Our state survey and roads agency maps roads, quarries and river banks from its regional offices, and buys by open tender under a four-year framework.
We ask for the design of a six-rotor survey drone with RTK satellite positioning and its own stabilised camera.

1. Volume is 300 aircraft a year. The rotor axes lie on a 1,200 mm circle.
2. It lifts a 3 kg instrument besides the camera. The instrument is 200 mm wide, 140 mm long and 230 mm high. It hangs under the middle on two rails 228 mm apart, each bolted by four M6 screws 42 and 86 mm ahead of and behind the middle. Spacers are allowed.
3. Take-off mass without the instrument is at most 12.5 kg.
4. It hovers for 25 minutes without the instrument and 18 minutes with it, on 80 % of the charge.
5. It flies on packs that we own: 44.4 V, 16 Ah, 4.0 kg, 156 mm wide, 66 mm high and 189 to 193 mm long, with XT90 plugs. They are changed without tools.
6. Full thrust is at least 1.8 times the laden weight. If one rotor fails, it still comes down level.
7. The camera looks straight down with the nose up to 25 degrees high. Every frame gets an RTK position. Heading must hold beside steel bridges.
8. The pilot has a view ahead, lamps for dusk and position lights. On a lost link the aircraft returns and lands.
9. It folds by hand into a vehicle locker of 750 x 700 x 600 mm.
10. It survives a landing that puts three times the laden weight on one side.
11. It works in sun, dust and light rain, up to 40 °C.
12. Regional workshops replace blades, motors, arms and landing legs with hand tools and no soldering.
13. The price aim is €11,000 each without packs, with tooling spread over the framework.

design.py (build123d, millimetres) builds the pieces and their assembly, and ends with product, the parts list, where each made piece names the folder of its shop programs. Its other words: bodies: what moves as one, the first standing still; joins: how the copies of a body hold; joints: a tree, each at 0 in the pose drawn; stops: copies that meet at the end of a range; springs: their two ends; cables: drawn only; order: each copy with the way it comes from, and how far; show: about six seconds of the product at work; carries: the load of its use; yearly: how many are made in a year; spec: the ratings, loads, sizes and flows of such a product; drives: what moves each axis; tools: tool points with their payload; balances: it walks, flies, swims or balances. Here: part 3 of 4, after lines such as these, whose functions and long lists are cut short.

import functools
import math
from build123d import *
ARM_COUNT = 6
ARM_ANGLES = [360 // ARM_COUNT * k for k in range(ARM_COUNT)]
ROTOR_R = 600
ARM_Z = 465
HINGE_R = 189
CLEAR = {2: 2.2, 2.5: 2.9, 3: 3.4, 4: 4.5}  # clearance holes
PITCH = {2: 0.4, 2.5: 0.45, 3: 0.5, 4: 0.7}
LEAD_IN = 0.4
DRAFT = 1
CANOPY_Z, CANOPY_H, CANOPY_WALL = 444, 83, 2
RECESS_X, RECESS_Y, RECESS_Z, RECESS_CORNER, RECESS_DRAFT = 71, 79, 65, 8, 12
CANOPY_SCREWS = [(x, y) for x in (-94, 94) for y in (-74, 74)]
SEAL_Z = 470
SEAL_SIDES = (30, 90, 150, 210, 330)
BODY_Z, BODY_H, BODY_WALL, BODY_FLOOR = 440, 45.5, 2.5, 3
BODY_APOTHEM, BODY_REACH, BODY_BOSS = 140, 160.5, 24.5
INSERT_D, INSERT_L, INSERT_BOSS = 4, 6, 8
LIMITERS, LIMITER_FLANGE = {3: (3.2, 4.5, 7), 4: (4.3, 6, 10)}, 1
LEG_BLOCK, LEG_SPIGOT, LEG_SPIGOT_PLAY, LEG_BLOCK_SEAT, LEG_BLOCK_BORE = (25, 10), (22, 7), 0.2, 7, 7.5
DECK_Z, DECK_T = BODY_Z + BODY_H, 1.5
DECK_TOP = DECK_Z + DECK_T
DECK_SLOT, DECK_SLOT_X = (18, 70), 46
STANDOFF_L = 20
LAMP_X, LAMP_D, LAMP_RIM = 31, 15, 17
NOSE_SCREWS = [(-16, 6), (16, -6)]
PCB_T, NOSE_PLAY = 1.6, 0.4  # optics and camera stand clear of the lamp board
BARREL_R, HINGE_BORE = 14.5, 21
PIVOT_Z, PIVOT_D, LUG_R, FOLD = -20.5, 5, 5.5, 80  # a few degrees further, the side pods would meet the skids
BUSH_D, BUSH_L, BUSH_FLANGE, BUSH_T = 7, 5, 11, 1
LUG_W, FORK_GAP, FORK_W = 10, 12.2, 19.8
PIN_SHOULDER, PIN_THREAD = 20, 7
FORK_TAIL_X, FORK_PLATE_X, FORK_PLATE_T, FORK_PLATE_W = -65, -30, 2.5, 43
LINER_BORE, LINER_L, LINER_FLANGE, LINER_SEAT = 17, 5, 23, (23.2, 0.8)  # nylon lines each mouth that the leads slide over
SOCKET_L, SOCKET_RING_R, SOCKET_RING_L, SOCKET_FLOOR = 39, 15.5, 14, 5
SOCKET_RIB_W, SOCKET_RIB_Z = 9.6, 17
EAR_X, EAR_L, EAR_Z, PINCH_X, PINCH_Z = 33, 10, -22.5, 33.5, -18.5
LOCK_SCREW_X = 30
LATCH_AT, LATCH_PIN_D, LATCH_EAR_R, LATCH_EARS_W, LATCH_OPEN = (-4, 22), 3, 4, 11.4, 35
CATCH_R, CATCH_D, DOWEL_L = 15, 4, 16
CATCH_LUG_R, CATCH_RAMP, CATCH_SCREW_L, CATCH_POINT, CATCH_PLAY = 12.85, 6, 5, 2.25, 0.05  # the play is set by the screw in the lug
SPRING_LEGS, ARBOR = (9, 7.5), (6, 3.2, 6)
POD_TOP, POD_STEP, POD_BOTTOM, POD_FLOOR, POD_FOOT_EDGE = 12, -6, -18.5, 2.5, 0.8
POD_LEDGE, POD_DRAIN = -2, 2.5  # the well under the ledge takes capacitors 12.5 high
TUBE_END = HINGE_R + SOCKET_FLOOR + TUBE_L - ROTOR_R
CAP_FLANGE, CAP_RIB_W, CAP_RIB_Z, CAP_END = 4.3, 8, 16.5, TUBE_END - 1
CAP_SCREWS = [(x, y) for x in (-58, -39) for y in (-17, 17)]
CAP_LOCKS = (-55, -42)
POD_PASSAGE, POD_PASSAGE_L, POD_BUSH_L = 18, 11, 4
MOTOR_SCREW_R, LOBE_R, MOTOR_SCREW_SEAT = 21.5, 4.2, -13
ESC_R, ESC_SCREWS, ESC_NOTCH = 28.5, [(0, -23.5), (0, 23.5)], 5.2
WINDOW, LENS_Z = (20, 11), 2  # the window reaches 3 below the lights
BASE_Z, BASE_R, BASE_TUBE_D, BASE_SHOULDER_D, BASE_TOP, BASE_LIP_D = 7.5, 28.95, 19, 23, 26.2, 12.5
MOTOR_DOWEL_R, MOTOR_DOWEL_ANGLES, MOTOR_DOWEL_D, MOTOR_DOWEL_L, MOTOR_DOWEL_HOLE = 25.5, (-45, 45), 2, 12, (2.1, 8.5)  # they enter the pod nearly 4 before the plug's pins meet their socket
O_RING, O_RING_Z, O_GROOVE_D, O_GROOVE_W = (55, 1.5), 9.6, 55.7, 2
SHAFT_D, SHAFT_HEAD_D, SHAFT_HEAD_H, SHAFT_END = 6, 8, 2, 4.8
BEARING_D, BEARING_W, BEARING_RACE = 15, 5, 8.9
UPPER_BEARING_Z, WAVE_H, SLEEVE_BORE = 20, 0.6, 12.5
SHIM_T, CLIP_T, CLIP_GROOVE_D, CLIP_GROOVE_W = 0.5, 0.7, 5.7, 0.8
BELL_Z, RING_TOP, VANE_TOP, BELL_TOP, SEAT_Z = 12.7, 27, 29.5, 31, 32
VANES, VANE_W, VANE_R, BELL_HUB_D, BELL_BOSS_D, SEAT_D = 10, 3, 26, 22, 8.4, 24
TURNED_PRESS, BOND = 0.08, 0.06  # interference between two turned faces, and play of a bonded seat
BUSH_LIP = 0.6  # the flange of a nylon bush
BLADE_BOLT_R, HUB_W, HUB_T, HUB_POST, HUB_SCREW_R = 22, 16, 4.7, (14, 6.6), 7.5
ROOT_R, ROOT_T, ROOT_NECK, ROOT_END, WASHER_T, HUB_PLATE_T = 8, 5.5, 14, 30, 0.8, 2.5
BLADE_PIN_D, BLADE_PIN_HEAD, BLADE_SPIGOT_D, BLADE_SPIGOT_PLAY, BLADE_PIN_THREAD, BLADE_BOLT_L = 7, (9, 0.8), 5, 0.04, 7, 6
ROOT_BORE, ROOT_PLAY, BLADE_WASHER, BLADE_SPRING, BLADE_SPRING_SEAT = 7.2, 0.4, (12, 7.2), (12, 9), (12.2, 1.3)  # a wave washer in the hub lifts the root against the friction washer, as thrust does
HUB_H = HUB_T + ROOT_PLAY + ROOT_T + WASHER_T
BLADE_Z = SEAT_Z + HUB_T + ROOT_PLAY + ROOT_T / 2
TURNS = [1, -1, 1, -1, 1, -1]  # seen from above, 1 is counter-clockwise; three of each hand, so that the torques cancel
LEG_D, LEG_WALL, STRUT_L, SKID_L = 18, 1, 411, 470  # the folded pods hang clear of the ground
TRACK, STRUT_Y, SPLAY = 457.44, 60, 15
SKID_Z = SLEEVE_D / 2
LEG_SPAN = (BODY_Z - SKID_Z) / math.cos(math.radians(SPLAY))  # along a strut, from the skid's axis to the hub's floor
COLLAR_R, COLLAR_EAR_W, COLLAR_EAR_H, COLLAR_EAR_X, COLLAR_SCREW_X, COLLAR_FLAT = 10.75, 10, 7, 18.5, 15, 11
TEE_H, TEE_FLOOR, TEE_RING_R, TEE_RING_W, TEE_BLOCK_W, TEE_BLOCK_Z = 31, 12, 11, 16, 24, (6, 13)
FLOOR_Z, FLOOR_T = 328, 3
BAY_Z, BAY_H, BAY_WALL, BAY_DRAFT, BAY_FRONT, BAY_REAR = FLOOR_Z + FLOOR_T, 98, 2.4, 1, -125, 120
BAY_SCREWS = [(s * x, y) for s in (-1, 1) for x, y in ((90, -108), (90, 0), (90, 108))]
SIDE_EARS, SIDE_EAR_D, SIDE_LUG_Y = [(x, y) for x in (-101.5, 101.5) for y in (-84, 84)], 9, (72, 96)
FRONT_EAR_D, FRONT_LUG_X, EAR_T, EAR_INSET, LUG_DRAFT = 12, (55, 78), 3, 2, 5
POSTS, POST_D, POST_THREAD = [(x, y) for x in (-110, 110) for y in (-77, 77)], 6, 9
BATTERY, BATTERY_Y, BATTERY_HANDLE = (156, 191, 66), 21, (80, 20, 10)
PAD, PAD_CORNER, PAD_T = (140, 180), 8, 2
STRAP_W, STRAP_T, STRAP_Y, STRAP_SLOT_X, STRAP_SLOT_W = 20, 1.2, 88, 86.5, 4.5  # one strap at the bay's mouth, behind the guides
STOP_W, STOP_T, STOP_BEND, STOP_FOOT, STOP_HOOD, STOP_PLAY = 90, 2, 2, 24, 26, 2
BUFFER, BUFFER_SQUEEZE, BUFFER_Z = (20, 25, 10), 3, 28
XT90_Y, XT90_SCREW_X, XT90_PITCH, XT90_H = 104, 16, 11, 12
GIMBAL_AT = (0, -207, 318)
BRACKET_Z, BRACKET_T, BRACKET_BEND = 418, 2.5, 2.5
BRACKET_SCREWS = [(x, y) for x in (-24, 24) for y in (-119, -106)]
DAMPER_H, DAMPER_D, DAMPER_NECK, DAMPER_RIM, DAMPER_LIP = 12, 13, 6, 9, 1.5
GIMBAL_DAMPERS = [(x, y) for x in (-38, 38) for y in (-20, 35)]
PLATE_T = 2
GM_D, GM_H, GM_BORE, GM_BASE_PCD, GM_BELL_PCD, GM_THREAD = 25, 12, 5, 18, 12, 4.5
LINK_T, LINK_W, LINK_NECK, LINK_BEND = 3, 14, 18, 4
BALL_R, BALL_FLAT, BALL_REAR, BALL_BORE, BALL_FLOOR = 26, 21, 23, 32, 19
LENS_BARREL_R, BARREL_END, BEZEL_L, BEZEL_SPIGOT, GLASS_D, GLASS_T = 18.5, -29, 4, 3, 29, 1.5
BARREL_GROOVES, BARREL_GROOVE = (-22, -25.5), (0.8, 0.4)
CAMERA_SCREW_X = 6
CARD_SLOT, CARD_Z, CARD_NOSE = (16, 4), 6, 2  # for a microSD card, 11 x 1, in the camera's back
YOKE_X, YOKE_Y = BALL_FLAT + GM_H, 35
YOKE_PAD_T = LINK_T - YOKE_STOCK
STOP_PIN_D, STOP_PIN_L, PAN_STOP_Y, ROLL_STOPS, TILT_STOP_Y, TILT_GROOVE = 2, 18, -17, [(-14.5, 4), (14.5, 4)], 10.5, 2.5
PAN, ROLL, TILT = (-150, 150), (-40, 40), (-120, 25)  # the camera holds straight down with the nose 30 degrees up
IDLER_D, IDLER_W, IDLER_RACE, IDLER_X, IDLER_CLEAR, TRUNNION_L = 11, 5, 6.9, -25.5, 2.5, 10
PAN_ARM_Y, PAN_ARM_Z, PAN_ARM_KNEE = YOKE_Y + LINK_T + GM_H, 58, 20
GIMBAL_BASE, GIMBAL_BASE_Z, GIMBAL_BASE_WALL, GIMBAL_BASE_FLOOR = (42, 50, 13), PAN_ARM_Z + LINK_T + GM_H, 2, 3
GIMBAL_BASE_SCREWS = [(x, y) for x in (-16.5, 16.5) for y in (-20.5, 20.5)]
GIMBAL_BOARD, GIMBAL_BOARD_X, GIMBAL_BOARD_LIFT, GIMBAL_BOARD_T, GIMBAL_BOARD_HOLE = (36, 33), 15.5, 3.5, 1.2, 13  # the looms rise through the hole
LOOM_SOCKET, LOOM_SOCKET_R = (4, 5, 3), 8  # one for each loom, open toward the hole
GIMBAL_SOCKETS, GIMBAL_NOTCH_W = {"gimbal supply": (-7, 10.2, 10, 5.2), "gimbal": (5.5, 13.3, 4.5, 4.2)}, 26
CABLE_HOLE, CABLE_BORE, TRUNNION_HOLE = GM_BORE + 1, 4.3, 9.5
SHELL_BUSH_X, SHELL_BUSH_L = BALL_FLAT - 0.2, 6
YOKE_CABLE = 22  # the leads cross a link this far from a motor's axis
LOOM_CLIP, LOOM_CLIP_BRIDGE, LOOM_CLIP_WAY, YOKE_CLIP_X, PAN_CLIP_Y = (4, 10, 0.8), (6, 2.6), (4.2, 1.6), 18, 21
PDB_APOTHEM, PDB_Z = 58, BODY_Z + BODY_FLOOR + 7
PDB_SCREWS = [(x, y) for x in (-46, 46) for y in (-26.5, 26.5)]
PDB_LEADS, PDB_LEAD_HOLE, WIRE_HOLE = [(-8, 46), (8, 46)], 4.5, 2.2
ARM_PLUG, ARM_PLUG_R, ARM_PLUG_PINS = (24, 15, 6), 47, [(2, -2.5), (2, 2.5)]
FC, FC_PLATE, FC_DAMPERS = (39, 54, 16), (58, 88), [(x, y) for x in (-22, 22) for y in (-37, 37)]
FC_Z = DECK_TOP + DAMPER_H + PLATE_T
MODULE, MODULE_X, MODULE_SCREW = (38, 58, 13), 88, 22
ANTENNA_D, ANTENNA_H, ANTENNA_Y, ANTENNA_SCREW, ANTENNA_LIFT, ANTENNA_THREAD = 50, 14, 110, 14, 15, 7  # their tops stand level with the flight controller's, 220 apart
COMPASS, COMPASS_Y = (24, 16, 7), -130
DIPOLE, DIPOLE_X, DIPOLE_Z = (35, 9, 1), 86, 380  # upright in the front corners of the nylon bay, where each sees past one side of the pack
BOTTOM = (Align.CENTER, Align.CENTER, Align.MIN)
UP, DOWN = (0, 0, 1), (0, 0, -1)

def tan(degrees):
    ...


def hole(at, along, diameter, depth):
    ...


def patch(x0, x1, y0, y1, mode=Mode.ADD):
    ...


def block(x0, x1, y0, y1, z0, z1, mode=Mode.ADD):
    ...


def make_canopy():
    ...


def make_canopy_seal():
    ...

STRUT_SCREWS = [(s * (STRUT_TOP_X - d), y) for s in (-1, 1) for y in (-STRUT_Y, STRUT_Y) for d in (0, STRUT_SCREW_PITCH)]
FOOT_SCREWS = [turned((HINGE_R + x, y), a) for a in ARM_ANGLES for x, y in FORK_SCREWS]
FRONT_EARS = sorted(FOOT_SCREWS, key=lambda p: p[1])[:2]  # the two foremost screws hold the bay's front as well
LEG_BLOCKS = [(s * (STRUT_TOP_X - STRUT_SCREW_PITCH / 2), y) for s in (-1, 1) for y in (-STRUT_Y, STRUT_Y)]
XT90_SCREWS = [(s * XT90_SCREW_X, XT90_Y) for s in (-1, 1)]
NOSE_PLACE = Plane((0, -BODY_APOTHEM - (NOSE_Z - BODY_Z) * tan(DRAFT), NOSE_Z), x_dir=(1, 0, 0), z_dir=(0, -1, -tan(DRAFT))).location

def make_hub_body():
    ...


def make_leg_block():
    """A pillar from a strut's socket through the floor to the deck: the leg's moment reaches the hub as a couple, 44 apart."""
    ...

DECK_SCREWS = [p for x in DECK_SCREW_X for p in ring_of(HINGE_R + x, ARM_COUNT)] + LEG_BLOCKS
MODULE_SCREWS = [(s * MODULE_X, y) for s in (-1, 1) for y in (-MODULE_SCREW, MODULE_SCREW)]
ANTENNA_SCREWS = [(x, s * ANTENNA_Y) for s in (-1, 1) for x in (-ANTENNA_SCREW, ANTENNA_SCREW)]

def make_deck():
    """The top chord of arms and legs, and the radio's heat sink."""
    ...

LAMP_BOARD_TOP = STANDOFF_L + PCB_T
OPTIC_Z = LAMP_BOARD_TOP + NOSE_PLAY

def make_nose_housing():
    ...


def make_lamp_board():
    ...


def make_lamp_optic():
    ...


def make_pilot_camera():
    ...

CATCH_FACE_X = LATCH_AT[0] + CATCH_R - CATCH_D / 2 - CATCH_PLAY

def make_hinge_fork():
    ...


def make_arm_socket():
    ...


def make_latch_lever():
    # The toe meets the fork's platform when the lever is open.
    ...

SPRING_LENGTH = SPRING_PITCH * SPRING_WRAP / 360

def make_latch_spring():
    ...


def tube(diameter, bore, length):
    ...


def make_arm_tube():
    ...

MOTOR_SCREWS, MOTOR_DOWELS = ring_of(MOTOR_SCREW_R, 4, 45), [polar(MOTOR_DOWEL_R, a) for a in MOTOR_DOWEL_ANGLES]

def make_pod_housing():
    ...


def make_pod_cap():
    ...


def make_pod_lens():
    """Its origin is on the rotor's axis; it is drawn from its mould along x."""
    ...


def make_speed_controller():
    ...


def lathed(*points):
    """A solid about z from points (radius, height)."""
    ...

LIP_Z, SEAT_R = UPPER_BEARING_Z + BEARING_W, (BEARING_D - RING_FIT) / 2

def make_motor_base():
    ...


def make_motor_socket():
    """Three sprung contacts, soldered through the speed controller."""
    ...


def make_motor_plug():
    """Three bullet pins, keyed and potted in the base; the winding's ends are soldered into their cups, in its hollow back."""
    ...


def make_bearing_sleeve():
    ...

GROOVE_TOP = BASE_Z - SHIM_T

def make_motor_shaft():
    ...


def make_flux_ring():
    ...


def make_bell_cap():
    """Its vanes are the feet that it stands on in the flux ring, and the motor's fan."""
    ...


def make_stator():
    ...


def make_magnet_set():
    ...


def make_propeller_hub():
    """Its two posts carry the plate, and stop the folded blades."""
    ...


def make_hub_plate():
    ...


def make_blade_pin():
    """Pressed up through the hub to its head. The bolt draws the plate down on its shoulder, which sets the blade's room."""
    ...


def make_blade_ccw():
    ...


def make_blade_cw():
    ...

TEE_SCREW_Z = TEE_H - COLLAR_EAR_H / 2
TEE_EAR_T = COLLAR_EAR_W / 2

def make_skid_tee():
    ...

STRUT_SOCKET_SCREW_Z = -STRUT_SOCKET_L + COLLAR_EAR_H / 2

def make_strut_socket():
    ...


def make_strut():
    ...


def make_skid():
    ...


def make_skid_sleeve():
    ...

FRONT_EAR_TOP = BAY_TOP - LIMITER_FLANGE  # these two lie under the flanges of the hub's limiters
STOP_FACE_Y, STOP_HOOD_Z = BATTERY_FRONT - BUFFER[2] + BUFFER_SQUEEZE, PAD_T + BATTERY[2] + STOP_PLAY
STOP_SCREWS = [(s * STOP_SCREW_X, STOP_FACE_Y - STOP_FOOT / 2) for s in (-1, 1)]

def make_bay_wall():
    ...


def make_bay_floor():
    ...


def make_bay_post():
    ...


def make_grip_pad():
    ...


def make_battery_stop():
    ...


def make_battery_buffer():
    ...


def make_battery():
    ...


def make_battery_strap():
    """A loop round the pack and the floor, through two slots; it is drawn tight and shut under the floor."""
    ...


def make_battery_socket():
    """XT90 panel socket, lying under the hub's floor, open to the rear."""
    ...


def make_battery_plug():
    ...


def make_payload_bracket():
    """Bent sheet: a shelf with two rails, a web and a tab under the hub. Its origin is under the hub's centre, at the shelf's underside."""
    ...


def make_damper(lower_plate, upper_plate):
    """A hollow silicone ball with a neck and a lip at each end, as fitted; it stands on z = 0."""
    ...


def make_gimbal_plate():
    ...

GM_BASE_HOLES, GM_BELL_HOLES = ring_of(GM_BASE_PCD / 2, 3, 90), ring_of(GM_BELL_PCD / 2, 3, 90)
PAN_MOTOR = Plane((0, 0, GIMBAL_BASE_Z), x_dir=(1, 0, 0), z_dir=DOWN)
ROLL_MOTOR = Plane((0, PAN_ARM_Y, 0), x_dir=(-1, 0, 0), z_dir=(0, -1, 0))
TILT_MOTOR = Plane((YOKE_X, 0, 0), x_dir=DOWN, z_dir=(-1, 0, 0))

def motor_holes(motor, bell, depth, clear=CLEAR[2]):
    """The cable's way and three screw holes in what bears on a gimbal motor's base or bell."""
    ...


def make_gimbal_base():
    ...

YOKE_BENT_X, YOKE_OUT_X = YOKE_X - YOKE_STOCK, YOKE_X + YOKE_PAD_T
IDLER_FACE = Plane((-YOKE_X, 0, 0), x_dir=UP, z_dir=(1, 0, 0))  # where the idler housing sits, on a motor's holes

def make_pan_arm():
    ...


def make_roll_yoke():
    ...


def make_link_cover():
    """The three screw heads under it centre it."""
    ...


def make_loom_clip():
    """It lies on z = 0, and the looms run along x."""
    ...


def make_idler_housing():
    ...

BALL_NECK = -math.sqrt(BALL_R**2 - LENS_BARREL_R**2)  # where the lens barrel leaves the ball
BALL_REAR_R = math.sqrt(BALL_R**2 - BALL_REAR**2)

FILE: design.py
SCREW_SEAT_X = BALL_FLAT - LINK_T
TILT_GROOVE_ENDS = (TILT[0] - 1, TILT[1] + 1)


def make_camera_shell():
    with BuildPart() as shell:
        with BuildSketch():
            with BuildLine():
                ThreePointArc((BALL_REAR_R, BALL_REAR), (BALL_R, 0), (LENS_BARREL_R, BALL_NECK))
                Polyline((LENS_BARREL_R, BALL_NECK), (LENS_BARREL_R, BARREL_END + LEAD_IN), (LENS_BARREL_R - LEAD_IN, BARREL_END), (BALL_BORE / 2 + LEAD_IN, BARREL_END),
                         (BALL_BORE / 2, BARREL_END + LEAD_IN), (BALL_BORE / 2, BALL_FLOOR), (0, BALL_FLOOR), (0, BALL_REAR), (BALL_REAR_R, BALL_REAR))
            make_face()
            with Locations(*[(LENS_BARREL_R, y) for y in BARREL_GROOVES]):
                Rectangle(2 * BARREL_GROOVE[1], BARREL_GROOVE[0], mode=Mode.SUBTRACT)
        revolve(axis=Axis.Y)
        block(-BALL_FLAT, BALL_FLAT, -2 * BALL_R, 2 * BALL_R, -2 * BALL_R, 2 * BALL_R, Mode.INTERSECT)
        motor_holes(TILT_MOTOR, True, BALL_FLAT - 10)
        for x, y in GM_BELL_HOLES:  # a key reaches each screw through the far side
            hole(TILT_MOTOR.from_local_coords((x, y, YOKE_X - SCREW_SEAT_X)), (-1, 0, 0), 4.2, 2 * BALL_R)
        hole((-BALL_FLAT, 0, 0), (1, 0, 0), 4, 10)
        for s in (-1, 1):
            hole((s * CAMERA_SCREW_X, BALL_REAR, 0), (0, -1, 0), CLEAR[2], BALL_REAR - BALL_FLOOR)
        with BuildSketch(Plane.YZ.offset(-BALL_FLAT)):  # the tilt stop's pin runs in this groove
            with BuildLine(mode=Mode.PRIVATE):
                track = CenterArc((0, 0), TILT_STOP_Y, TILT_GROOVE_ENDS[0], TILT_GROOVE_ENDS[1] - TILT_GROOVE_ENDS[0])
            SlotArc(track, TILT_GROOVE)
        extrude(amount=TILT_GROOVE, mode=Mode.SUBTRACT)
        with BuildSketch(Plane.XZ.offset(-BALL_REAR)):
            with Locations((0, CARD_Z)):
                SlotOverall(*CARD_SLOT)
        extrude(amount=BALL_REAR - BALL_FLOOR, mode=Mode.SUBTRACT)
    return shell.part


def make_card_cover():
    """A silicone bung for the card's slot; its flange lies on z = 0."""
    with BuildPart() as cover:
        for grow, height in ((2, 1), (0.2, CARD_NOSE + 0.2 - (BALL_REAR - BALL_FLOOR))):
            with BuildSketch():
                SlotOverall(*(size + grow for size in CARD_SLOT))
            extrude(amount=height)
    return cover.part


BEZEL_SEAT_R, BEZEL_SPIGOT_R = GLASS_D / 2 + 0.1, (BALL_BORE + TURNED_PRESS) / 2
BEZEL_OUTSIDE = [(BEZEL_SPIGOT_R - 0.3, -BEZEL_SPIGOT), (BEZEL_SPIGOT_R, -BEZEL_SPIGOT + 0.3), (BEZEL_SPIGOT_R, 0), (LENS_BARREL_R - LEAD_IN, 0), (LENS_BARREL_R, LEAD_IN), (LENS_BARREL_R, BEZEL_L - 1), (LENS_BARREL_R - 1, BEZEL_L)]
BEZEL_INSIDE = [(GLASS_D / 2 - 1, BEZEL_L), (GLASS_D / 2 - 1, BEZEL_L - 1), (BEZEL_SEAT_R, BEZEL_L - 1), (BEZEL_SEAT_R, -BEZEL_SPIGOT)]


def make_lens_bezel():
    return lathed(*BEZEL_OUTSIDE, *BEZEL_INSIDE)


def make_camera_window():
    with BuildPart() as glass:
        Cylinder(GLASS_D / 2, GLASS_T, align=BOTTOM)
    return glass.part


def make_camera_module():
    """Zoom block with sensor, inertial sensor and card holder; its back is on z = 0."""
    with BuildPart() as module:
        add(lathed((0, 0), (11, 0), (11, 26), (13, 26), (13, 46), (10.5, 46), (9, 44), (0, 44)))
        for s in (-1, 1):
            hole((s * CAMERA_SCREW_X, 0, 0), UP, 2, 5)
        with BuildSketch():
            with Locations((0, CARD_Z)):
                SlotOverall(*(size - 0.6 for size in CARD_SLOT))
                Rectangle(11.2, 1.1, mode=Mode.SUBTRACT)
        extrude(amount=-CARD_NOSE)
    return module.part


def make_gimbal_stator():
    with BuildPart() as stator:
        add(lathed((GM_BORE / 2 + 1.1, 0), (GM_D / 2, 0), (GM_D / 2, 3.6), (10.8, 3.6), (10.8, 7), (GM_BORE / 2 + 1.1, 7)))
        for x, y in GM_BASE_HOLES:
            hole((x, y, 0), UP, 2, GM_THREAD)
    return stator.part


def make_gimbal_rotor():
    r, bore = GM_D / 2, GM_BORE / 2
    with BuildPart() as rotor:
        add(lathed((bore, 0.5), (bore + 1.05, 0.5), (bore + 1.05, 7.1), (11, 7.1), (11, 4), (r, 4), (r, GM_H - 0.5), (r - 0.5, GM_H), (bore, GM_H)))
        for x, y in GM_BELL_HOLES:
            hole((x, y, GM_H), DOWN, 2, GM_THREAD)
    return rotor.part


def make_gimbal_controller():
    rear = GIMBAL_BASE[1] / 2
    with BuildPart() as board:
        Box(*GIMBAL_BOARD, GIMBAL_BOARD_T, align=BOTTOM)
        block(0.5 - GIMBAL_NOTCH_W / 2, GIMBAL_NOTCH_W / 2 - 0.5, 0, rear, 0, GIMBAL_BOARD_T)
        hole((0, 0, 0), UP, GIMBAL_BOARD_HOLE, GIMBAL_BOARD_T)
        for x, width, depth, height in GIMBAL_SOCKETS.values():
            block(x - width / 2, x + width / 2, rear - depth, rear, GIMBAL_BOARD_T, GIMBAL_BOARD_T + height)
        with Locations((0, 0, GIMBAL_BOARD_T)):
            with PolarLocations(LOOM_SOCKET_R + LOOM_SOCKET[0] / 2, 4):
                Box(*LOOM_SOCKET, align=BOTTOM)
            with GridLocations(22, 19, 2, 2):  # the processor and the three bridges
                Box(7, 7, 1.5, align=BOTTOM)
        for s in (-1, 1):
            hole((s * GIMBAL_BOARD_X, 0, 0), UP, CLEAR[2], GIMBAL_BOARD_T)
    return board.part


# ================================================================ electrics in the hub
def make_distribution_board():
    with BuildPart() as board:
        with BuildSketch():
            RegularPolygon(PDB_APOTHEM, ARM_COUNT, major_radius=False, rotation=30)
            with Locations(*PDB_SCREWS):
                Circle(1.6, mode=Mode.SUBTRACT)
            with Locations(*PDB_LEADS):
                Circle(PDB_LEAD_HOLE / 2, mode=Mode.SUBTRACT)
            with PolarLocations(ARM_PLUG_R, ARM_COUNT), Locations(*ARM_PLUG_PINS):
                Circle(WIRE_HOLE / 2, mode=Mode.SUBTRACT)
        extrude(amount=PCB_T)
    return board.part


def make_arm_connector():
    """XT30 (2+2), right-angle socket with its plug."""
    length, width, height = ARM_PLUG
    with BuildPart() as plug:
        block(0, length / 2, -width / 2, width / 2, 0, height)
        block(length / 2, length, -width / 2 + 0.5, width / 2 - 0.5, 0.4, height - 0.4)
    return plug.part


def make_controller_plate():
    with BuildPart() as plate:
        with BuildSketch():
            RectangleRounded(*FC_PLATE, 7)
            with Locations(*FC_DAMPERS):
                Circle(DAMPER_NECK / 2, mode=Mode.SUBTRACT)
        extrude(amount=PLATE_T)
    return plate.part


def electronics_case(size, screws=()):
    with BuildPart() as case:
        with BuildSketch():
            RectangleRounded(*size[:2], 3)
        extrude(amount=size[2])
        chamfer(case.edges().group_by(Axis.Z)[-1], 1)
        for x, y in screws:
            hole((x, y, 0), UP, 3, 6)
    return case.part


def make_gnss_antenna():
    with BuildPart() as antenna:
        add(lathed((0, 0), (ANTENNA_D / 2, 0), (ANTENNA_D / 2, 7), (ANTENNA_D / 2 - 5, 7), (ANTENNA_D / 2 - 5, 11), (ANTENNA_D / 2 - 10, 11), (ANTENNA_D / 2 - 10, ANTENNA_H), (0, ANTENNA_H)))
        for s in (-1, 1):
            hole((s * ANTENNA_SCREW, 0, 0), UP, 3, ANTENNA_THREAD)
    return antenna.part


def make_radio_antenna():
    with BuildPart() as antenna:
        Box(*DIPOLE, align=BOTTOM)
    return antenna.part


# ================================================================ standard parts
HEADS = {"ISO4762": {2: (3.8, 2), 3: (5.5, 3), 4: (7, 4)}, "ISO7380": {3: (5.7, 1.65), 4: (7.6, 2.2)}, "TAPPING": {2.9: (5.5, 2.4)}}


def key_socket(top, across_flats, depth):
    with BuildSketch(Plane.XY.offset(top)) as socket:
        RegularPolygon(across_flats / 2, 6, major_radius=False)
    extrude(socket.sketch, amount=-depth, mode=Mode.SUBTRACT)


@functools.cache
def make_screw(standard, size, length):
    across, high = HEADS[standard][size]
    crown = across / 2 - 0.25 if standard == "ISO4762" else across / 4 + 0.3
    with BuildPart() as screw:
        add(lathed((0, -length), (size / 2, -length), (size / 2, 0), (across / 2, 0), (across / 2, high * (0.9 if standard == "ISO4762" else 0.3)), (crown, high), (0, high)))
        key_socket(high, size * (0.75 if standard == "ISO4762" else 0.62), high / 2)
    return screw.part

def make_shoulder_screw(shoulder, thread):
    """5 mm shoulder, M4; the shoulder's end is on z = 0."""
    r = PIVOT_D / 2
    with BuildPart() as screw:
        add(lathed((0, -thread), (2, -thread), (2, 0), (r, 0), (r, shoulder), (4.2, shoulder), (4.2, shoulder + 3), (3.8, shoulder + 3.4), (0, shoulder + 3.4)))
        key_socket(shoulder + 3.4, 2.5, 2)
    return screw.part


def make_blade_bolt():
    """A flanged button head, M3."""
    with BuildPart() as bolt:
        add(make_screw("ISO7380", 3, BLADE_BOLT_L))
        Cylinder(6.9 / 2, 0.7, align=BOTTOM)
    return bolt.part


def make_set_screw():
    """M4 with a flat point; its top is on z = 0."""
    with BuildPart() as screw:
        add(lathed((0, -CATCH_SCREW_L), (CATCH_POINT / 2, -CATCH_SCREW_L), (2, 2 - CATCH_POINT / 2 - CATCH_SCREW_L), (2, 0), (0, 0)))
        key_socket(0, 2, 2)
    return screw.part


def hexagon(across_flats, length):
    with BuildPart() as bar:
        with BuildSketch():
            RegularPolygon(across_flats / 2, 6, major_radius=False)
        extrude(amount=length)
    return bar.part


def make_lock_nut():
    with BuildPart() as nut:
        add(hexagon(7, 3.2))
        Cylinder(3.2, 5, align=BOTTOM)
        hole((0, 0, 0), UP, 4, 5)
    return nut.part


def make_standoff(stud, length=STANDOFF_L):
    with BuildPart() as standoff:
        add(hexagon(5.5, length))
        hole((0, 0, 0), UP, 3, 8 if stud else length)
        if stud:
            with Locations((0, 0, length)):
                Cylinder(1.5, stud, align=BOTTOM)
    return standoff.part


def make_insert():
    return lathed((1.5, 0), (1.5, -INSERT_L), (INSERT_D / 2, -INSERT_L), (INSERT_D / 2, 0))


def make_limiter(size):
    """Its flange lies on z = 0, and its shank is as long as the nylon is thick."""
    bore, r, flange = (d / 2 for d in LIMITERS[size])
    return lathed((bore, -BODY_FLOOR), (r, -BODY_FLOOR), (r, 0), (flange, 0), (flange, LIMITER_FLANGE), (bore, LIMITER_FLANGE))


def make_dowel(diameter, length=DOWEL_L):
    r = diameter / 2
    return lathed((0, 0), (0.8 * r, 0), (r, 0.2 * r), (r, length - 0.2 * r), (0.8 * r, length), (0, length))


def make_hinge_bush():
    bore, low = PIVOT_D / 2 + 0.02, BUSH_T - BUSH_L
    return lathed((bore, low), (BUSH_D / 2 - 0.3, low), (BUSH_D / 2, low + 0.5), (BUSH_D / 2, 0), (BUSH_FLANGE / 2, 0), (BUSH_FLANGE / 2, BUSH_T), (bore, BUSH_T))


def make_circlip():
    inner = CLIP_GROOVE_D / 2
    with BuildPart() as clip:
        with BuildSketch():
            with Locations((0, 0.25)):
                Circle(inner + 1.05)
            patch(-3.1, 3.1, -1.7, -4.8)
            Circle(inner, mode=Mode.SUBTRACT)
            patch(-0.75, 0.75, 0, -6, Mode.SUBTRACT)
            with Locations((-1.95, -3.8), (1.95, -3.8)):
                Circle(0.6, mode=Mode.SUBTRACT)
        extrude(amount=CLIP_T)
    return clip.part


def make_deck_grommet():
    width, length = DECK_SLOT
    with BuildPart() as grommet:
        for grow, low, high, mode in ((3, -1.2, 0, Mode.ADD), (0, 0, DECK_T, Mode.ADD), (3, DECK_T, DECK_T + 1.2, Mode.ADD), (-3, -1.2, DECK_T + 1.2, Mode.SUBTRACT)):
            with BuildSketch(Plane.XY.offset(low)):
                SlotOverall(length + grow, width + grow, rotation=90)
            extrude(amount=high - low, mode=mode)
    return grommet.part


def make_cable_bush(bore, hole_d, wall, flange):
    """An insulating bush; its flange lies on z = 0."""
    r = (hole_d - BOND) / 2
    return lathed((bore / 2, -wall), (r, -wall), (r, 0), (flange / 2, 0), (flange / 2, BUSH_LIP), (bore / 2, BUSH_LIP))


def make_fold_liner():
    with BuildPart() as liner:
        add(make_cable_bush(LINER_BORE, HINGE_BORE, LINER_L, LINER_FLANGE))
        fillet(liner.edges().filter_by(GeomType.CIRCLE).group_by(SortBy.RADIUS)[0], 1.5)
    return liner.part


def make_o_ring():
    with BuildPart() as ring:
        Torus(sum(O_RING) / 2, O_RING[1] / 2)
    return ring.part


def make_wave_washer():
    return tube(BELL_BOSS_D, SHAFT_D + 0.4, WAVE_H)


# ================================================================ where the pieces go
def facing(at, way, across=None):
    """A place whose z points along way; a screw there has its head on that side."""
    return Plane(origin=at, x_dir=across, z_dir=way).location


def on_level(points, z, way=UP):
    return [facing((x, y, z), way) for x, y in points]


def motor_screws(motor, bell, grip):
    face, way = (GM_H + grip, UP) if bell else (-grip, DOWN)
    return [GIMBAL * motor.location * place for place in on_level(GM_BELL_HOLES if bell else GM_BASE_HOLES, face, way)]


HINGES = [Rot(0, 0, a) * Pos(HINGE_R, 0, ARM_Z) for a in ARM_ANGLES]
LEVERS = [hinge * Pos(LATCH_AT[0], 0, LATCH_AT[1]) for hinge in HINGES]
SPRINGS = [lever * facing((0, SPRING_LENGTH / 2, 0), (0, -1, 0), (1, 0, 0)) for lever in LEVERS]
PODS = [Rot(0, 0, a) * Pos(ROTOR_R, 0, ARM_Z) for a in ARM_ANGLES]
BLADES = [[pod * Rot(0, 0, side) * Pos(BLADE_BOLT_R, 0, BLADE_Z) for side in (90, -90)] for pod in PODS]
HUB_TOP = SEAT_Z + HUB_H + HUB_PLATE_T
SKIDS = [Rot(0, 0, side) * Pos(TRACK / 2, 0, SKID_Z) for side in (0, 180)]
TEES = [skid * Pos(0, y, 0) * Rot(0, -SPLAY, 0) for skid in SKIDS for y in (-STRUT_Y, STRUT_Y)]
STRUT_TOPS = [tee * Pos(0, 0, LEG_SPAN) for tee in TEES]
SEALS = [Rot(0, 0, a) * facing((BODY_APOTHEM + (SEAL_Z - BODY_Z) * tan(DRAFT), 0, SEAL_Z), (1, 0, -tan(DRAFT)), (0, 1, 0)) for a in SEAL_SIDES]
DIPOLES = [facing((s * DIPOLE_X, BAY_FRONT + BAY_WALL - (DIPOLE_Z - BAY_Z) * tan(BAY_DRAFT), DIPOLE_Z), (0, 1, tan(BAY_DRAFT)), (0, -tan(BAY_DRAFT), 1)) for s in (-1, 1)]
ANTENNA_Z = DECK_TOP + ANTENNA_LIFT
LINER_X = LINER_SEAT[1]
FRONT_EAR_Z, SIDE_EAR_Z = BAY_Z + FRONT_EAR_TOP - EAR_T, BODY_Z - EAR_T
GIMBAL = Pos(GIMBAL_AT)
GIMBAL_MOTORS = [PAN_MOTOR, ROLL_MOTOR, TILT_MOTOR]
GIMBAL_PLATE_Z = GIMBAL_BASE_Z + GIMBAL_BASE[2]
GIMBAL_BOARD_Z = GIMBAL_BASE_Z + GIMBAL_BASE_FLOOR + GIMBAL_BOARD_LIFT
BEZEL_PLACE = GIMBAL * facing((0, BARREL_END, 0), (0, -1, 0), (1, 0, 0))
IDLER_PLACE = GIMBAL * facing((IDLER_X, 0, 0), (-1, 0, 0))
# Where the leads pass through metal: the flange's seat, the side that it lies on, and the piece.
SHAFT_BUSHES = [((0, 0, GIMBAL_BASE_Z + GIMBAL_BASE_FLOOR), UP, "Gimbal base-1"), ((0, 0, PAN_ARM_Z), DOWN, "Pan arm-1"), ((0, PAN_ARM_Y + LINK_T, 0), (0, 1, 0), "Pan arm-1"),
                ((0, YOKE_Y, 0), (0, -1, 0), "Roll yoke-1")]
LINK_BUSHES = [((0, PAN_ARM_Y + LINK_T, YOKE_CABLE), (0, 1, 0), "Pan arm-1"), ((YOKE_OUT_X, YOKE_CABLE, 0), (1, 0, 0), "Roll yoke-1")]
# Covers and clips: the place on a link, the side that they lie on, the way that the looms run, and the link.
LINK_COVERS = [((0, PAN_ARM_Y + LINK_T, 0), (0, 1, 0), UP, "Pan arm-1"), *[((s * YOKE_OUT_X, 0, 0), (s, 0, 0), (0, 1, 0), "Roll yoke-1") for s in (1, -1)]]
LOOM_CLIPS = [((0, PAN_CLIP_Y, PAN_ARM_Z), DOWN, (0, 1, 0), "Pan arm-1"), ((0, PAN_ARM_Y - 0.6 * PAN_ARM_KNEE, PAN_ARM_Z - 0.4 * PAN_ARM_KNEE), (0, -1, -1), (0, 1, -1), "Pan arm-1"),
              ((YOKE_CLIP_X, YOKE_Y, 0), (0, -1, 0), (1, 0, 0), "Roll yoke-1")]
# The stop pins: one end, the way to the other, and the piece that each is pressed into.
STOP_PINS = [((0, PAN_STOP_Y, GIMBAL_BASE_Z + GIMBAL_BASE_FLOOR), DOWN, "Gimbal base-1"), *[((x, YOKE_Y, z), (0, 1, 0), "Roll yoke-1") for x, z in ROLL_STOPS],
             ((TILT_GROOVE - 0.5 - BALL_FLAT, TILT_STOP_Y, 0), (-1, 0, 0), "Idler housing-1")]
BODY_FLOOR_Z, PDB_TOP = BODY_Z + BODY_FLOOR, PDB_Z + PCB_T

if __name__ == "__main__":
    fork, socket, lever, spring, arm_tube = make_hinge_fork(), make_arm_socket(), make_latch_lever(), make_latch_spring(), make_arm_tube()
    pod_housing, pod_cap, pod_lens, speed_controller = make_pod_housing(), make_pod_cap(), make_pod_lens(), make_speed_controller()
    motor_base, sleeve, shaft, flux_ring, bell_cap = make_motor_base(), make_bearing_sleeve(), make_motor_shaft(), make_flux_ring(), make_bell_cap()
    stator, magnets, hub, hub_plate, blade_ccw, blade_cw = make_stator(), make_magnet_set(), make_propeller_hub(), make_hub_plate(), make_blade_ccw(), make_blade_cw()
    strut_socket, strut, tee, skid, skid_sleeve = make_strut_socket(), make_strut(), make_skid_tee(), make_skid(), make_skid_sleeve()
    seal, post, buffer, damper, optic, connector = make_canopy_seal(), make_bay_post(), make_battery_buffer(), make_damper(DECK_T, PLATE_T), make_lamp_optic(), make_arm_connector()
    gimbal_stator, gimbal_rotor, gnss_antenna, radio_antenna = make_gimbal_stator(), make_gimbal_rotor(), make_gnss_antenna(), make_radio_antenna()
    module = electronics_case(MODULE, [(0, -MODULE_SCREW), (0, MODULE_SCREW)])
    insert, standoff, nose_standoff, bush, lock_nut, circlip = make_insert(), make_standoff(0), make_standoff(6), make_hinge_bush(), make_lock_nut(), make_circlip()
    hinge_screw, latch_pin, catch_pin, wave_washer = make_shoulder_screw(PIN_SHOULDER, PIN_THREAD), make_dowel(LATCH_PIN_D), make_dowel(CATCH_D), make_wave_washer()
    outer_ring, inner_ring = tube(BEARING_D, BEARING_RACE + 0.1, BEARING_W), tube(BEARING_RACE, SHAFT_D, BEARING_W)  # bearing 696
    shim, friction_washer = tube(8, SHAFT_D + 0.05, SHIM_T), tube(*BLADE_WASHER, WASHER_T)
    blade_pin, blade_bolt, blade_spring = make_blade_pin(), make_blade_bolt(), tube(*BLADE_SPRING, BLADE_SPRING_SEAT[1] + ROOT_PLAY)
    motor_dowel, antenna_standoff, link_cover, loom_clip = make_dowel(MOTOR_DOWEL_D, MOTOR_DOWEL_L), make_standoff(6, ANTENNA_LIFT), make_link_cover(), make_loom_clip()
    set_screw, pod_bush, liner = make_set_screw(), make_cable_bush(16, POD_PASSAGE, POD_BUSH_L, 21), make_fold_liner()
    pad_bush, link_bush = (make_cable_bush(CABLE_BORE, CABLE_HOLE, length, 7.5) for length in (YOKE_PAD_T, LINK_T))
    leg_block, m3_limiter, m4_limiter, deck_grommet, arbor = make_leg_block(), make_limiter(3), make_limiter(4), make_deck_grommet(), tube(*ARBOR)
    motor_socket, motor_plug, o_ring, stop_pin = make_motor_socket(), make_motor_plug(), make_o_ring(), make_dowel(STOP_PIN_D, STOP_PIN_L)
    cap_screw, button_screw = functools.partial(make_screw, "ISO4762"), functools.partial(make_screw, "ISO7380")
    assembly = Compound(children=[
        Pos(0, 0, BODY_Z) * make_hub_body(),  # Hub body-1
        Pos(0, 0, CANOPY_Z) * make_canopy(),  # Canopy-1
        *[place * seal for place in SEALS],  # Canopy seal
        *[place * standoff for place in on_level(CANOPY_SCREWS, DECK_TOP)],  # Canopy standoff
        *[place * button_screw(3, 8) for place in on_level(CANOPY_SCREWS, CANOPY_Z + RECESS_Z)],  # Canopy screw
        *[place * button_screw(3, 8) for place in on_level(CANOPY_SCREWS, DECK_Z, DOWN)],  # Standoff screw
        Pos(0, 0, DECK_Z) * make_deck(),  # Deck-1
        *[place * button_screw(4, 10) for place in on_level(DECK_SCREWS, DECK_TOP)],  # Deck screw
        *[Pos(s * DECK_SLOT_X, 0, DECK_Z) * deck_grommet for s in (-1, 1)],  # Deck grommet
        *[place * insert for place in on_level(PDB_SCREWS, PDB_Z)],  # Board insert
        *[place * insert for place in on_level(BRACKET_SCREWS, BODY_Z, DOWN)],  # Bracket insert
        *[place * insert for place in on_level(SIDE_EARS, BODY_Z, DOWN)],  # Bay insert
        *[place * m4_limiter for place in on_level(FOOT_SCREWS, BODY_Z, DOWN)],  # Fork limiter
        *[place * m3_limiter for place in on_level(POSTS, BODY_FLOOR_Z)],  # Post limiter
        Pos(0, 0, PDB_Z) * make_distribution_board(),  # Distribution board-1
        *[place * cap_screw(3, 6) for place in on_level(PDB_SCREWS, PDB_TOP)],  # Board screw
        *[Rot(0, 0, a) * Pos(ARM_PLUG_R, 0, PDB_TOP) * connector for a in ARM_ANGLES],  # Arm connector
        Pos(0, XT90_Y, BODY_Z) * make_battery_socket(),  # Battery socket-1
        Pos(0, XT90_Y, BODY_Z) * make_battery_plug(),  # Battery plug-1
        *[place * cap_screw(3, 8) for place in on_level(XT90_SCREWS, BODY_FLOOR_Z)],  # Battery socket screw
        *[place * damper for place in on_level(FC_DAMPERS, DECK_TOP)],  # Controller damper
        Pos(0, 0, FC_Z - PLATE_T) * make_controller_plate(),  # Controller plate-1
        Pos(0, 0, FC_Z) * electronics_case(FC),  # Flight controller-1
        Pos(-MODULE_X, 0, DECK_TOP) * module,  # RTK receiver-1
        Pos(MODULE_X, 0, DECK_TOP) * module,  # Radio-1
        *[Pos(0, s * ANTENNA_Y, ANTENNA_Z) * gnss_antenna for s in (-1, 1)],  # GNSS antenna
        *[place * antenna_standoff for place in on_level(ANTENNA_SCREWS, DECK_TOP)],  # Antenna standoff
        *[place * button_screw(3, 6) for place in on_level(MODULE_SCREWS + ANTENNA_SCREWS, DECK_Z, DOWN)],  # Avionics screw
        Pos(0, COMPASS_Y, DECK_TOP) * electronics_case(COMPASS),  # Compass-1
        *[place * radio_antenna for place in DIPOLES],  # Radio antenna
        NOSE_PLACE * make_nose_housing(),  # Nose housing-1
        *[NOSE_PLACE * place * insert for place in on_level(NOSE_SCREWS, LAMP_BOARD_TOP, DOWN)],  # Nose insert
        NOSE_PLACE * Pos(0, 0, STANDOFF_L) * make_lamp_board(),  # Lamp board-1
        *[NOSE_PLACE * Pos(s * LAMP_X, 0, OPTIC_Z) * optic for s in (-1, 1)],  # Lamp optic
        NOSE_PLACE * Pos(0, 0, OPTIC_Z) * make_pilot_camera(),  # Pilot camera-1
        *[NOSE_PLACE * place * nose_standoff for place in on_level(NOSE_SCREWS, 0)],  # Nose standoff
        *[NOSE_PLACE * place * cap_screw(3, 8) for place in on_level(NOSE_SCREWS, -BODY_WALL, DOWN)],  # Nose screw
        *[place * fork for place in HINGES],  # Hinge fork
        *[place * facing((x, 0, 0), (side, 0, 0)) * liner for place in HINGES for x, side in ((-LINER_X, 1), (FORK_TAIL_X, -1))],  # Fork liner
        *[place * button_screw(4, 12) for place in on_level([p for p in FOOT_SCREWS if p not in FRONT_EARS], BODY_Z - LIMITER_FLANGE, DOWN)],  # Fork screw
        *[place * facing((0, PIN_SHOULDER / 2, PIVOT_Z), (0, -1, 0)) * hinge_screw for place in HINGES],  # Hinge screw
        *[place * facing((0, PIN_SHOULDER / 2, PIVOT_Z), (0, 1, 0)) * lock_nut for place in HINGES],  # Hinge nut
        *[place * lever for place in LEVERS],  # Latch lever
        *[place * facing((0, -DOWEL_L / 2, 0), (0, 1, 0)) * latch_pin for place in LEVERS],  # Latch pin
        *[place * facing((CATCH_R, -DOWEL_L / 2, 0), (0, 1, 0)) * catch_pin for place in LEVERS],  # Catch pin
        *[place * spring for place in SPRINGS],  # Latch spring
        *[place * facing((0, -ARBOR[2] / 2, 0), (0, 1, 0)) * arbor for place in LEVERS],  # Spring arbor
        *[place * socket for place in HINGES],  # Arm socket
        *[place * facing((LINER_X, 0, 0), (-1, 0, 0)) * liner for place in HINGES],  # Socket liner
        *[place * facing((CATCH_FACE_X - CATCH_SCREW_L, 0, LATCH_AT[1]), (-1, 0, 0)) * set_screw for place in HINGES],  # Catch screw
        *[place * facing((0, s * LUG_W / 2, PIVOT_Z), (0, s, 0)) * bush for place in HINGES for s in (-1, 1)],  # Hinge bush
        *[place * facing((PINCH_X, -LUG_W / 2, PINCH_Z), (0, -1, 0)) * cap_screw(3, 10) for place in HINGES],  # Socket screw
        *[place * Pos(LOCK_SCREW_X, 0, SOCKET_RIB_Z) * cap_screw(3, 5) for place in HINGES],  # Socket lock screw
        *[place * Pos(SOCKET_FLOOR, 0, 0) * arm_tube for place in HINGES],  # Arm tube
        *[pod * pod_housing for pod in PODS],  # Pod housing
        *[pod * facing((TUBE_END, 0, 0), (-1, 0, 0)) * pod_bush for pod in PODS],  # Pod bush
        *[pod * pod_cap for pod in PODS],  # Pod cap
        *[pod * place * cap_screw(3, 10) for pod in PODS for place in on_level(CAP_SCREWS, CAP_FLANGE)],  # Cap screw
        *[pod * Pos(x, 0, CAP_RIB_Z) * cap_screw(3, 5) for pod in PODS for x in CAP_LOCKS],  # Cap lock screw
        *[pod * Pos(0, 0, LENS_Z) * pod_lens for pod in PODS],  # Pod lens
        *[pod * Pos(0, 0, POD_LEDGE) * speed_controller for pod in PODS],  # Speed controller
        *[pod * motor_socket for pod in PODS],  # Motor socket
        *[pod * place * cap_screw(2, 6) for pod in PODS for place in on_level(ESC_SCREWS, POD_LEDGE + PCB_T)],  # Controller screw
        *[pod * motor_base for pod in PODS],  # Motor base
        *[pod * place * motor_dowel for pod in PODS for place in on_level(MOTOR_DOWELS, POD_TOP, DOWN)],  # Motor dowel
        *[pod * motor_plug for pod in PODS],  # Motor plug
        *[pod * Pos(0, 0, O_RING_Z) * o_ring for pod in PODS],  # Pod seal
        *[pod * place * cap_screw(3, 25) for pod in PODS for place in on_level(MOTOR_SCREWS, MOTOR_SCREW_SEAT, DOWN)],  # Motor screw
        *[pod * stator for pod in PODS],  # Stator
        *[pod * Pos(0, 0, z) * outer_ring for pod in PODS for z in (BASE_Z, UPPER_BEARING_Z)],  # Bearing outer ring
        *[pod * Pos(0, 0, z) * inner_ring for pod in PODS for z in (BASE_Z, UPPER_BEARING_Z)],  # Bearing inner ring
        *[pod * Pos(0, 0, BASE_Z + BEARING_W) * sleeve for pod in PODS],  # Bearing sleeve
        *[pod * shaft for pod in PODS],  # Motor shaft
        *[pod * Pos(0, 0, LIP_Z) * wave_washer for pod in PODS],  # Wave washer
        *[pod * Pos(0, 0, GROOVE_TOP) * shim for pod in PODS],  # Shim
        *[pod * Pos(0, 0, GROOVE_TOP - CLIP_T) * circlip for pod in PODS],  # Circlip
        *[pod * bell_cap for pod in PODS],  # Bell cap
        *[pod * flux_ring for pod in PODS],  # Flux ring
        *[pod * magnets for pod in PODS],  # Magnet set
        *[pod * Pos(0, 0, SEAT_Z) * hub for pod in PODS],  # Propeller hub
        *[pod * Pos(0, 0, SEAT_Z + HUB_H) * hub_plate for pod in PODS],  # Hub plate
        *[pod * Pos(0, s * HUB_SCREW_R, HUB_TOP) * cap_screw(3, 18) for pod in PODS for s in (-1, 1)],  # Hub screw
        *[place * Pos(0, 0, SEAT_Z - BLADE_Z) * blade_pin for pair in BLADES for place in pair],  # Blade pin
        *[place * Pos(0, 0, SEAT_Z + HUB_T - BLADE_SPRING_SEAT[1] - BLADE_Z) * blade_spring for pair in BLADES for place in pair],  # Blade spring washer
        *[place * blade_ccw for pair, turn in zip(BLADES, TURNS) if turn > 0 for place in pair],  # Blade CCW
        *[place * blade_cw for pair, turn in zip(BLADES, TURNS) if turn < 0 for place in pair],  # Blade CW
        *[place * Pos(0, 0, ROOT_T / 2) * friction_washer for pair in BLADES for place in pair],  # Friction washer
        *[place * Pos(0, 0, HUB_TOP - BLADE_Z) * blade_bolt for pair in BLADES for place in pair],  # Blade bolt
        *[place * strut_socket for place in STRUT_TOPS],  # Strut socket
        *[Pos(x, y, BODY_Z) * leg_block for x, y in LEG_BLOCKS],  # Leg block
        *[place * cap_screw(4, 16) for place in on_level(STRUT_SCREWS, BODY_Z + LEG_BLOCK_SEAT)],  # Strut socket screw
        *[place * facing((COLLAR_SCREW_X, -TEE_EAR_T, STRUT_SOCKET_SCREW_Z), (0, -1, 0)) * cap_screw(3, 10) for place in STRUT_TOPS],  # Upper strut screw
        *[place * Pos(0, 0, TEE_FLOOR) * strut for place in TEES],  # Strut
        *[place * tee for place in TEES],  # Skid tee
        *[place * facing((COLLAR_SCREW_X, -TEE_EAR_T, TEE_SCREW_Z), (0, -1, 0)) * cap_screw(3, 10) for place in TEES],  # Lower strut screw
        *[place * facing((0, -SKID_L / 2, 0), (0, 1, 0)) * skid for place in SKIDS],  # Skid
        *[place * facing((0, s * SKID_L / 2, 0), (0, -s, 0)) * skid_sleeve for place in SKIDS for s in (-1, 1)],  # Skid sleeve
        Pos(0, 0, FLOOR_Z) * make_bay_floor(),  # Bay floor-1
        Pos(0, 0, BAY_Z) * make_bay_wall(),  # Bay wall-1
        *[place * m4_limiter for place in on_level(FRONT_EARS, FRONT_EAR_Z, DOWN)],  # Front ear limiter
        *[place * button_screw(4, 16) for place in on_level(FRONT_EARS, FRONT_EAR_Z - LIMITER_FLANGE, DOWN)],  # Front ear screw
        *[place * m3_limiter for place in on_level(SIDE_EARS, SIDE_EAR_Z, DOWN)],  # Side ear limiter
        *[place * cap_screw(3, 10) for place in on_level(SIDE_EARS, SIDE_EAR_Z - LIMITER_FLANGE, DOWN)],  # Side ear screw
        *[place * make_screw("TAPPING", 2.9, 9.5) for place in on_level(BAY_SCREWS, FLOOR_Z, DOWN)],  # Bay screw
        *[place * post for place in on_level(POSTS, BAY_Z)],  # Bay post
        *[place * cap_screw(3, 10) for place in on_level(POSTS, BODY_FLOOR_Z + LIMITER_FLANGE)],  # Upper post screw
        *[place * cap_screw(3, 10) for place in on_level(POSTS, FLOOR_Z, DOWN)],  # Lower post screw
        Pos(0, BATTERY_Y, BAY_Z) * make_grip_pad(),  # Grip pad-1
        Pos(0, 0, BAY_Z) * make_battery_stop(),  # Battery stop-1
        *[place * button_screw(4, 12) for place in on_level(STOP_SCREWS, FLOOR_Z, DOWN)],  # Battery stop screw
        *[place * lock_nut for place in on_level(STOP_SCREWS, BAY_Z + STOP_T)],  # Battery stop nut
        *[facing((x, STOP_FACE_Y, BAY_Z + BUFFER_Z), (0, 1, 0), (1, 0, 0)) * buffer for x, _ in STOP_SCREWS],  # Battery buffer
        Pos(0, BATTERY_Y, BAY_Z + PAD_T) * make_battery(),  # Battery-1
        Pos(0, STRAP_Y, FLOOR_Z) * make_battery_strap(),  # Battery strap-1
        Pos(0, 0, BRACKET_Z) * make_payload_bracket(),  # Payload bracket-1
        *[place * button_screw(3, 8) for place in on_level(BRACKET_SCREWS, BODY_Z - BRACKET_T, DOWN)],  # Bracket screw
        *[GIMBAL * place * make_damper(PLATE_T, BRACKET_T) for place in on_level(GIMBAL_DAMPERS, GIMBAL_PLATE_Z + PLATE_T)],  # Gimbal damper
        GIMBAL * Pos(0, 0, GIMBAL_PLATE_Z) * make_gimbal_plate(),  # Gimbal plate-1
        *[GIMBAL * place * button_screw(3, 8) for place in on_level(GIMBAL_BASE_SCREWS, GIMBAL_PLATE_Z + PLATE_T)],  # Gimbal plate screw
        GIMBAL * make_gimbal_base(),  # Gimbal base-1
        GIMBAL * Pos(0, 0, GIMBAL_BOARD_Z) * make_gimbal_controller(),  # Gimbal controller-1
        *[GIMBAL * Pos(s * GIMBAL_BOARD_X, 0, GIMBAL_BOARD_Z + GIMBAL_BOARD_T) * cap_screw(2, 6) for s in (-1, 1)],  # Gimbal board screw
        *[GIMBAL * motor.location * gimbal_stator for motor in GIMBAL_MOTORS],  # Gimbal stator
        *[GIMBAL * motor.location * gimbal_rotor for motor in GIMBAL_MOTORS],  # Gimbal rotor
        *[place * cap_screw(2, 6) for place in motor_screws(PAN_MOTOR, False, GIMBAL_BASE_FLOOR)],  # Pan base screw
        *[place * cap_screw(2, 6) for motor, grip in ((ROLL_MOTOR, LINK_T), (TILT_MOTOR, YOKE_PAD_T)) for place in motor_screws(motor, False, grip)],  # Gimbal stator screw
        *[place * cap_screw(2, 6) for motor in GIMBAL_MOTORS for place in motor_screws(motor, True, LINK_T)],  # Gimbal rotor screw
        GIMBAL * make_pan_arm(),  # Pan arm-1
        GIMBAL * make_roll_yoke(),  # Roll yoke-1
        *[GIMBAL * facing(point, side) * link_bush for point, side, _ in SHAFT_BUSHES],  # Shaft bush
        GIMBAL * facing((YOKE_OUT_X, 0, 0), (1, 0, 0)) * pad_bush,  # Pad bush-1
        *[GIMBAL * facing(point, side) * link_bush for point, side, _ in LINK_BUSHES],  # Link bush
        *[GIMBAL * facing(point, side, along) * loom_clip for point, side, along, _ in LOOM_CLIPS],  # Loom clip

        *[GIMBAL * facing(point, side, along) * link_cover for point, side, along, _ in LINK_COVERS],  # Link cover
        *[GIMBAL * facing(point, side) * stop_pin for point, side, _ in STOP_PINS],  # Stop pin
        GIMBAL * IDLER_FACE.location * make_idler_housing(),  # Idler housing-1
        *[place * cap_screw(2, 6) for place in motor_screws(IDLER_FACE, False, YOKE_PAD_T)],  # Idler screw
        IDLER_PLACE * tube(IDLER_D, IDLER_RACE + 0.1, IDLER_W),  # Idler outer ring-1
        IDLER_PLACE * tube(IDLER_RACE, PIVOT_D, IDLER_W),  # Idler inner ring-1
        GIMBAL * facing((-BALL_FLAT, 0, 0), (-1, 0, 0)) * make_shoulder_screw(TRUNNION_L, PIN_THREAD),  # Trunnion screw-1
        GIMBAL * make_camera_shell(),  # Camera shell-1
        GIMBAL * facing((SHELL_BUSH_X, 0, 0), (-1, 0, 0)) * tube(CABLE_HOLE - BOND, CABLE_BORE, SHELL_BUSH_L),  # Shell bush-1
        GIMBAL * facing((0, BALL_FLOOR, 0), (0, -1, 0), (1, 0, 0)) * make_camera_module(),  # Camera module-1
        *[GIMBAL * facing((s * CAMERA_SCREW_X, BALL_REAR, 0), (0, 1, 0)) * cap_screw(2, 8) for s in (-1, 1)],  # Camera screw
        GIMBAL * facing((0, BALL_REAR, CARD_Z), (0, 1, 0), (1, 0, 0)) * make_card_cover(),  # Card cover-1
        BEZEL_PLACE * make_lens_bezel(),  # Lens bezel-1
        BEZEL_PLACE * Pos(0, 0, BEZEL_L - 1 - GLASS_T) * make_camera_window(),  # Camera window-1
    ])


# ================================================================ the product
ARMS = range(1, ARM_COUNT + 1)
ANODISED, BLACK_PLASTIC, CARBON = "#232325 anodised", "#1e1e20 plastic", "#242426 plastic"
AL, SHEET = "aluminium 6061-T6", "aluminium 5052-H32"


def copies(name, count, group=1):
    """The names of the group-th set of count copies."""
    return [f"{name}-{count * (group - 1) + i}" for i in range(1, count + 1)]


def at(place, x=0, y=0, z=0):
    return [round(v, 3) for v in (place * Pos(x, y, z)).position]


def way(place, x=0, y=0, z=0):
    return [round(v, 5) for v in ((place * Pos(x, y, z)).position - place.position).normalized()]


def made(folder, material, finish):
    return {"folder": folder, "material": material, "finish": finish}


def unit(name, material, finish, grams, **more):
    return {"bought": name, "material": material, "finish": finish, "grams": grams, **more}


def thread(size, start, end, male=False):
    return {"male": male, "d": size, "pitch": PITCH[size], "from": list(start), "to": list(end)}


def tapped_in(points, size, z0, z1):
    return [thread(size, (x, y, z0), (x, y, z1)) for x, y in points]


def blades_of(k):
    return copies("Blade CCW" if TURNS[k - 1] > 0 else "Blade CW", 2, (k + 1) // 2)


def put(names, direction, travel):
    return {"put": [names] if isinstance(names, str) else names, "from": [round(v, 5) for v in direction], "travel": travel}


def first(*names):
    return {"put": list(names)}


ROTOR_MOTOR = "frameless outrunner motor 5410, 24 slots and 28 poles, 150 rpm/V, 44.4 V 20 A 900 W"
GIMBAL_MOTOR = "hollow-shaft gimbal motor 25 x 12 with bearings and magnetic angle sensor, 12 V, 4 ohm, 0.05 N m at 1 A, 2 A peak"
# Every screw that goes into metal, the catch screws too, is set with medium thread locker; the joins leave that out
SCREWS = {
    "ISO4762 M2x6": ["Controller screw", "Gimbal board screw", "Pan base screw", "Gimbal stator screw", "Gimbal rotor screw", "Idler screw"],
    "ISO4762 M2x8": ["Camera screw"],
    "ISO4762 M3x5": ["Socket lock screw", "Cap lock screw"],
    "ISO4762 M3x6": ["Board screw"],
    "ISO4762 M3x8": ["Battery socket screw", "Nose screw"],
    "ISO4762 M3x10": ["Socket screw", "Cap screw", "Upper strut screw", "Lower strut screw", "Upper post screw", "Lower post screw", "Side ear screw"],
    "ISO4762 M3x18": ["Hub screw"],
    "ISO4762 M3x25": ["Motor screw"],
    "ISO4762 M4x16": ["Strut socket screw"],
    "ISO4026 M4x5": ["Catch screw"],
    "ISO7380 M3x8": ["Canopy screw", "Standoff screw", "Bracket screw", "Gimbal plate screw"],
    "ISO7380 M4x10": ["Deck screw"],
    "ISO7380 M4x12": ["Fork screw", "Battery stop screw"],
    "ISO7380 M4x16": ["Front ear screw"],
    "TAPPING 2.9x9.5": ["Bay screw"],
    "ISO10511 M4": ["Hinge nut", "Battery stop nut"],
}
PIECES = {
    "Hub body": made("hub_body", "PA6-GF30", BLACK_PLASTIC),
    "Canopy": made("canopy", "ASA", "#3d8fee plastic"),
    "Canopy seal": made("canopy_seal", "foam", "black foam"),
    "Deck": made("deck", SHEET, ANODISED),
    "Leg block": made("leg_block", AL, "aluminium"),
    "Distribution board": made("distribution_board", "FR4", "green"),
    "Controller plate": made("controller_plate", SHEET, ANODISED),
    "Nose housing": made("nose_housing", "PC-ABS", "#2c2c2f plastic"),
    "Lamp board": made("lamp_board", "FR4", "green"),
    "Hinge fork": made("hinge_fork", AL, ANODISED),
    "Arm socket": made("arm_socket", AL, ANODISED),
    "Latch lever": made("latch_lever", AL, ANODISED),
    "Latch spring": made("latch_spring", "stainless spring steel 301", "stainless steel"),
    "Pod housing": made("pod_housing", AL, ANODISED),
    "Pod cap": made("pod_cap", "aluminium 6063-T6", ANODISED),
    "Pod lens": made("pod_lens", "PC", "#303033 plastic"),  # a lightly smoked, diffusing grade
    "Speed controller": made("speed_controller", "FR4", "green"),
    "Motor base": made("motor_base", AL, ANODISED),
    "Bearing sleeve": made("bearing_sleeve", AL, "aluminium"),
    "Motor shaft": made("motor_shaft", "stainless steel 420", "stainless steel"),
    "Bell cap": made("bell_cap", AL, ANODISED),
    "Flux ring": made("flux_ring", "mild steel S235", "#232325 paint"),
    "Propeller hub": made("propeller_hub", AL, ANODISED),
    "Hub plate": made("hub_plate", SHEET, ANODISED),
    "Blade pin": made("blade_pin", "stainless steel 303", "stainless steel"),
    "Blade CCW": made("blade_ccw", "PA6-GF30", CARBON),
    "Blade CW": made("blade_cw", "PA6-GF30", CARBON),
    "Strut socket": made("strut_socket", AL, ANODISED),
    "Skid tee": made("skid_tee", AL, ANODISED),
    "Skid sleeve": made("skid_sleeve", "foam", "#262628 foam"),
    "Bay floor": made("bay_floor", "phenolic laminate", CARBON),
    "Bay wall": made("bay_wall", "PA6-GF30", BLACK_PLASTIC),
    "Bay post": made("bay_post", AL, ANODISED),
    "Grip pad": made("grip_pad", "rubber EPDM", "black rubber"),
    "Battery stop": made("battery_stop", SHEET, ANODISED),
    "Battery buffer": made("battery_buffer", "foam", "black foam"),
    "Payload bracket": made("payload_bracket", SHEET, ANODISED),
    "Gimbal plate": made("gimbal_plate", SHEET, ANODISED),
    "Gimbal base": made("gimbal_base", AL, ANODISED),
    "Pan arm": made("pan_arm", SHEET, ANODISED),
    "Roll yoke": made("roll_yoke", SHEET, ANODISED),
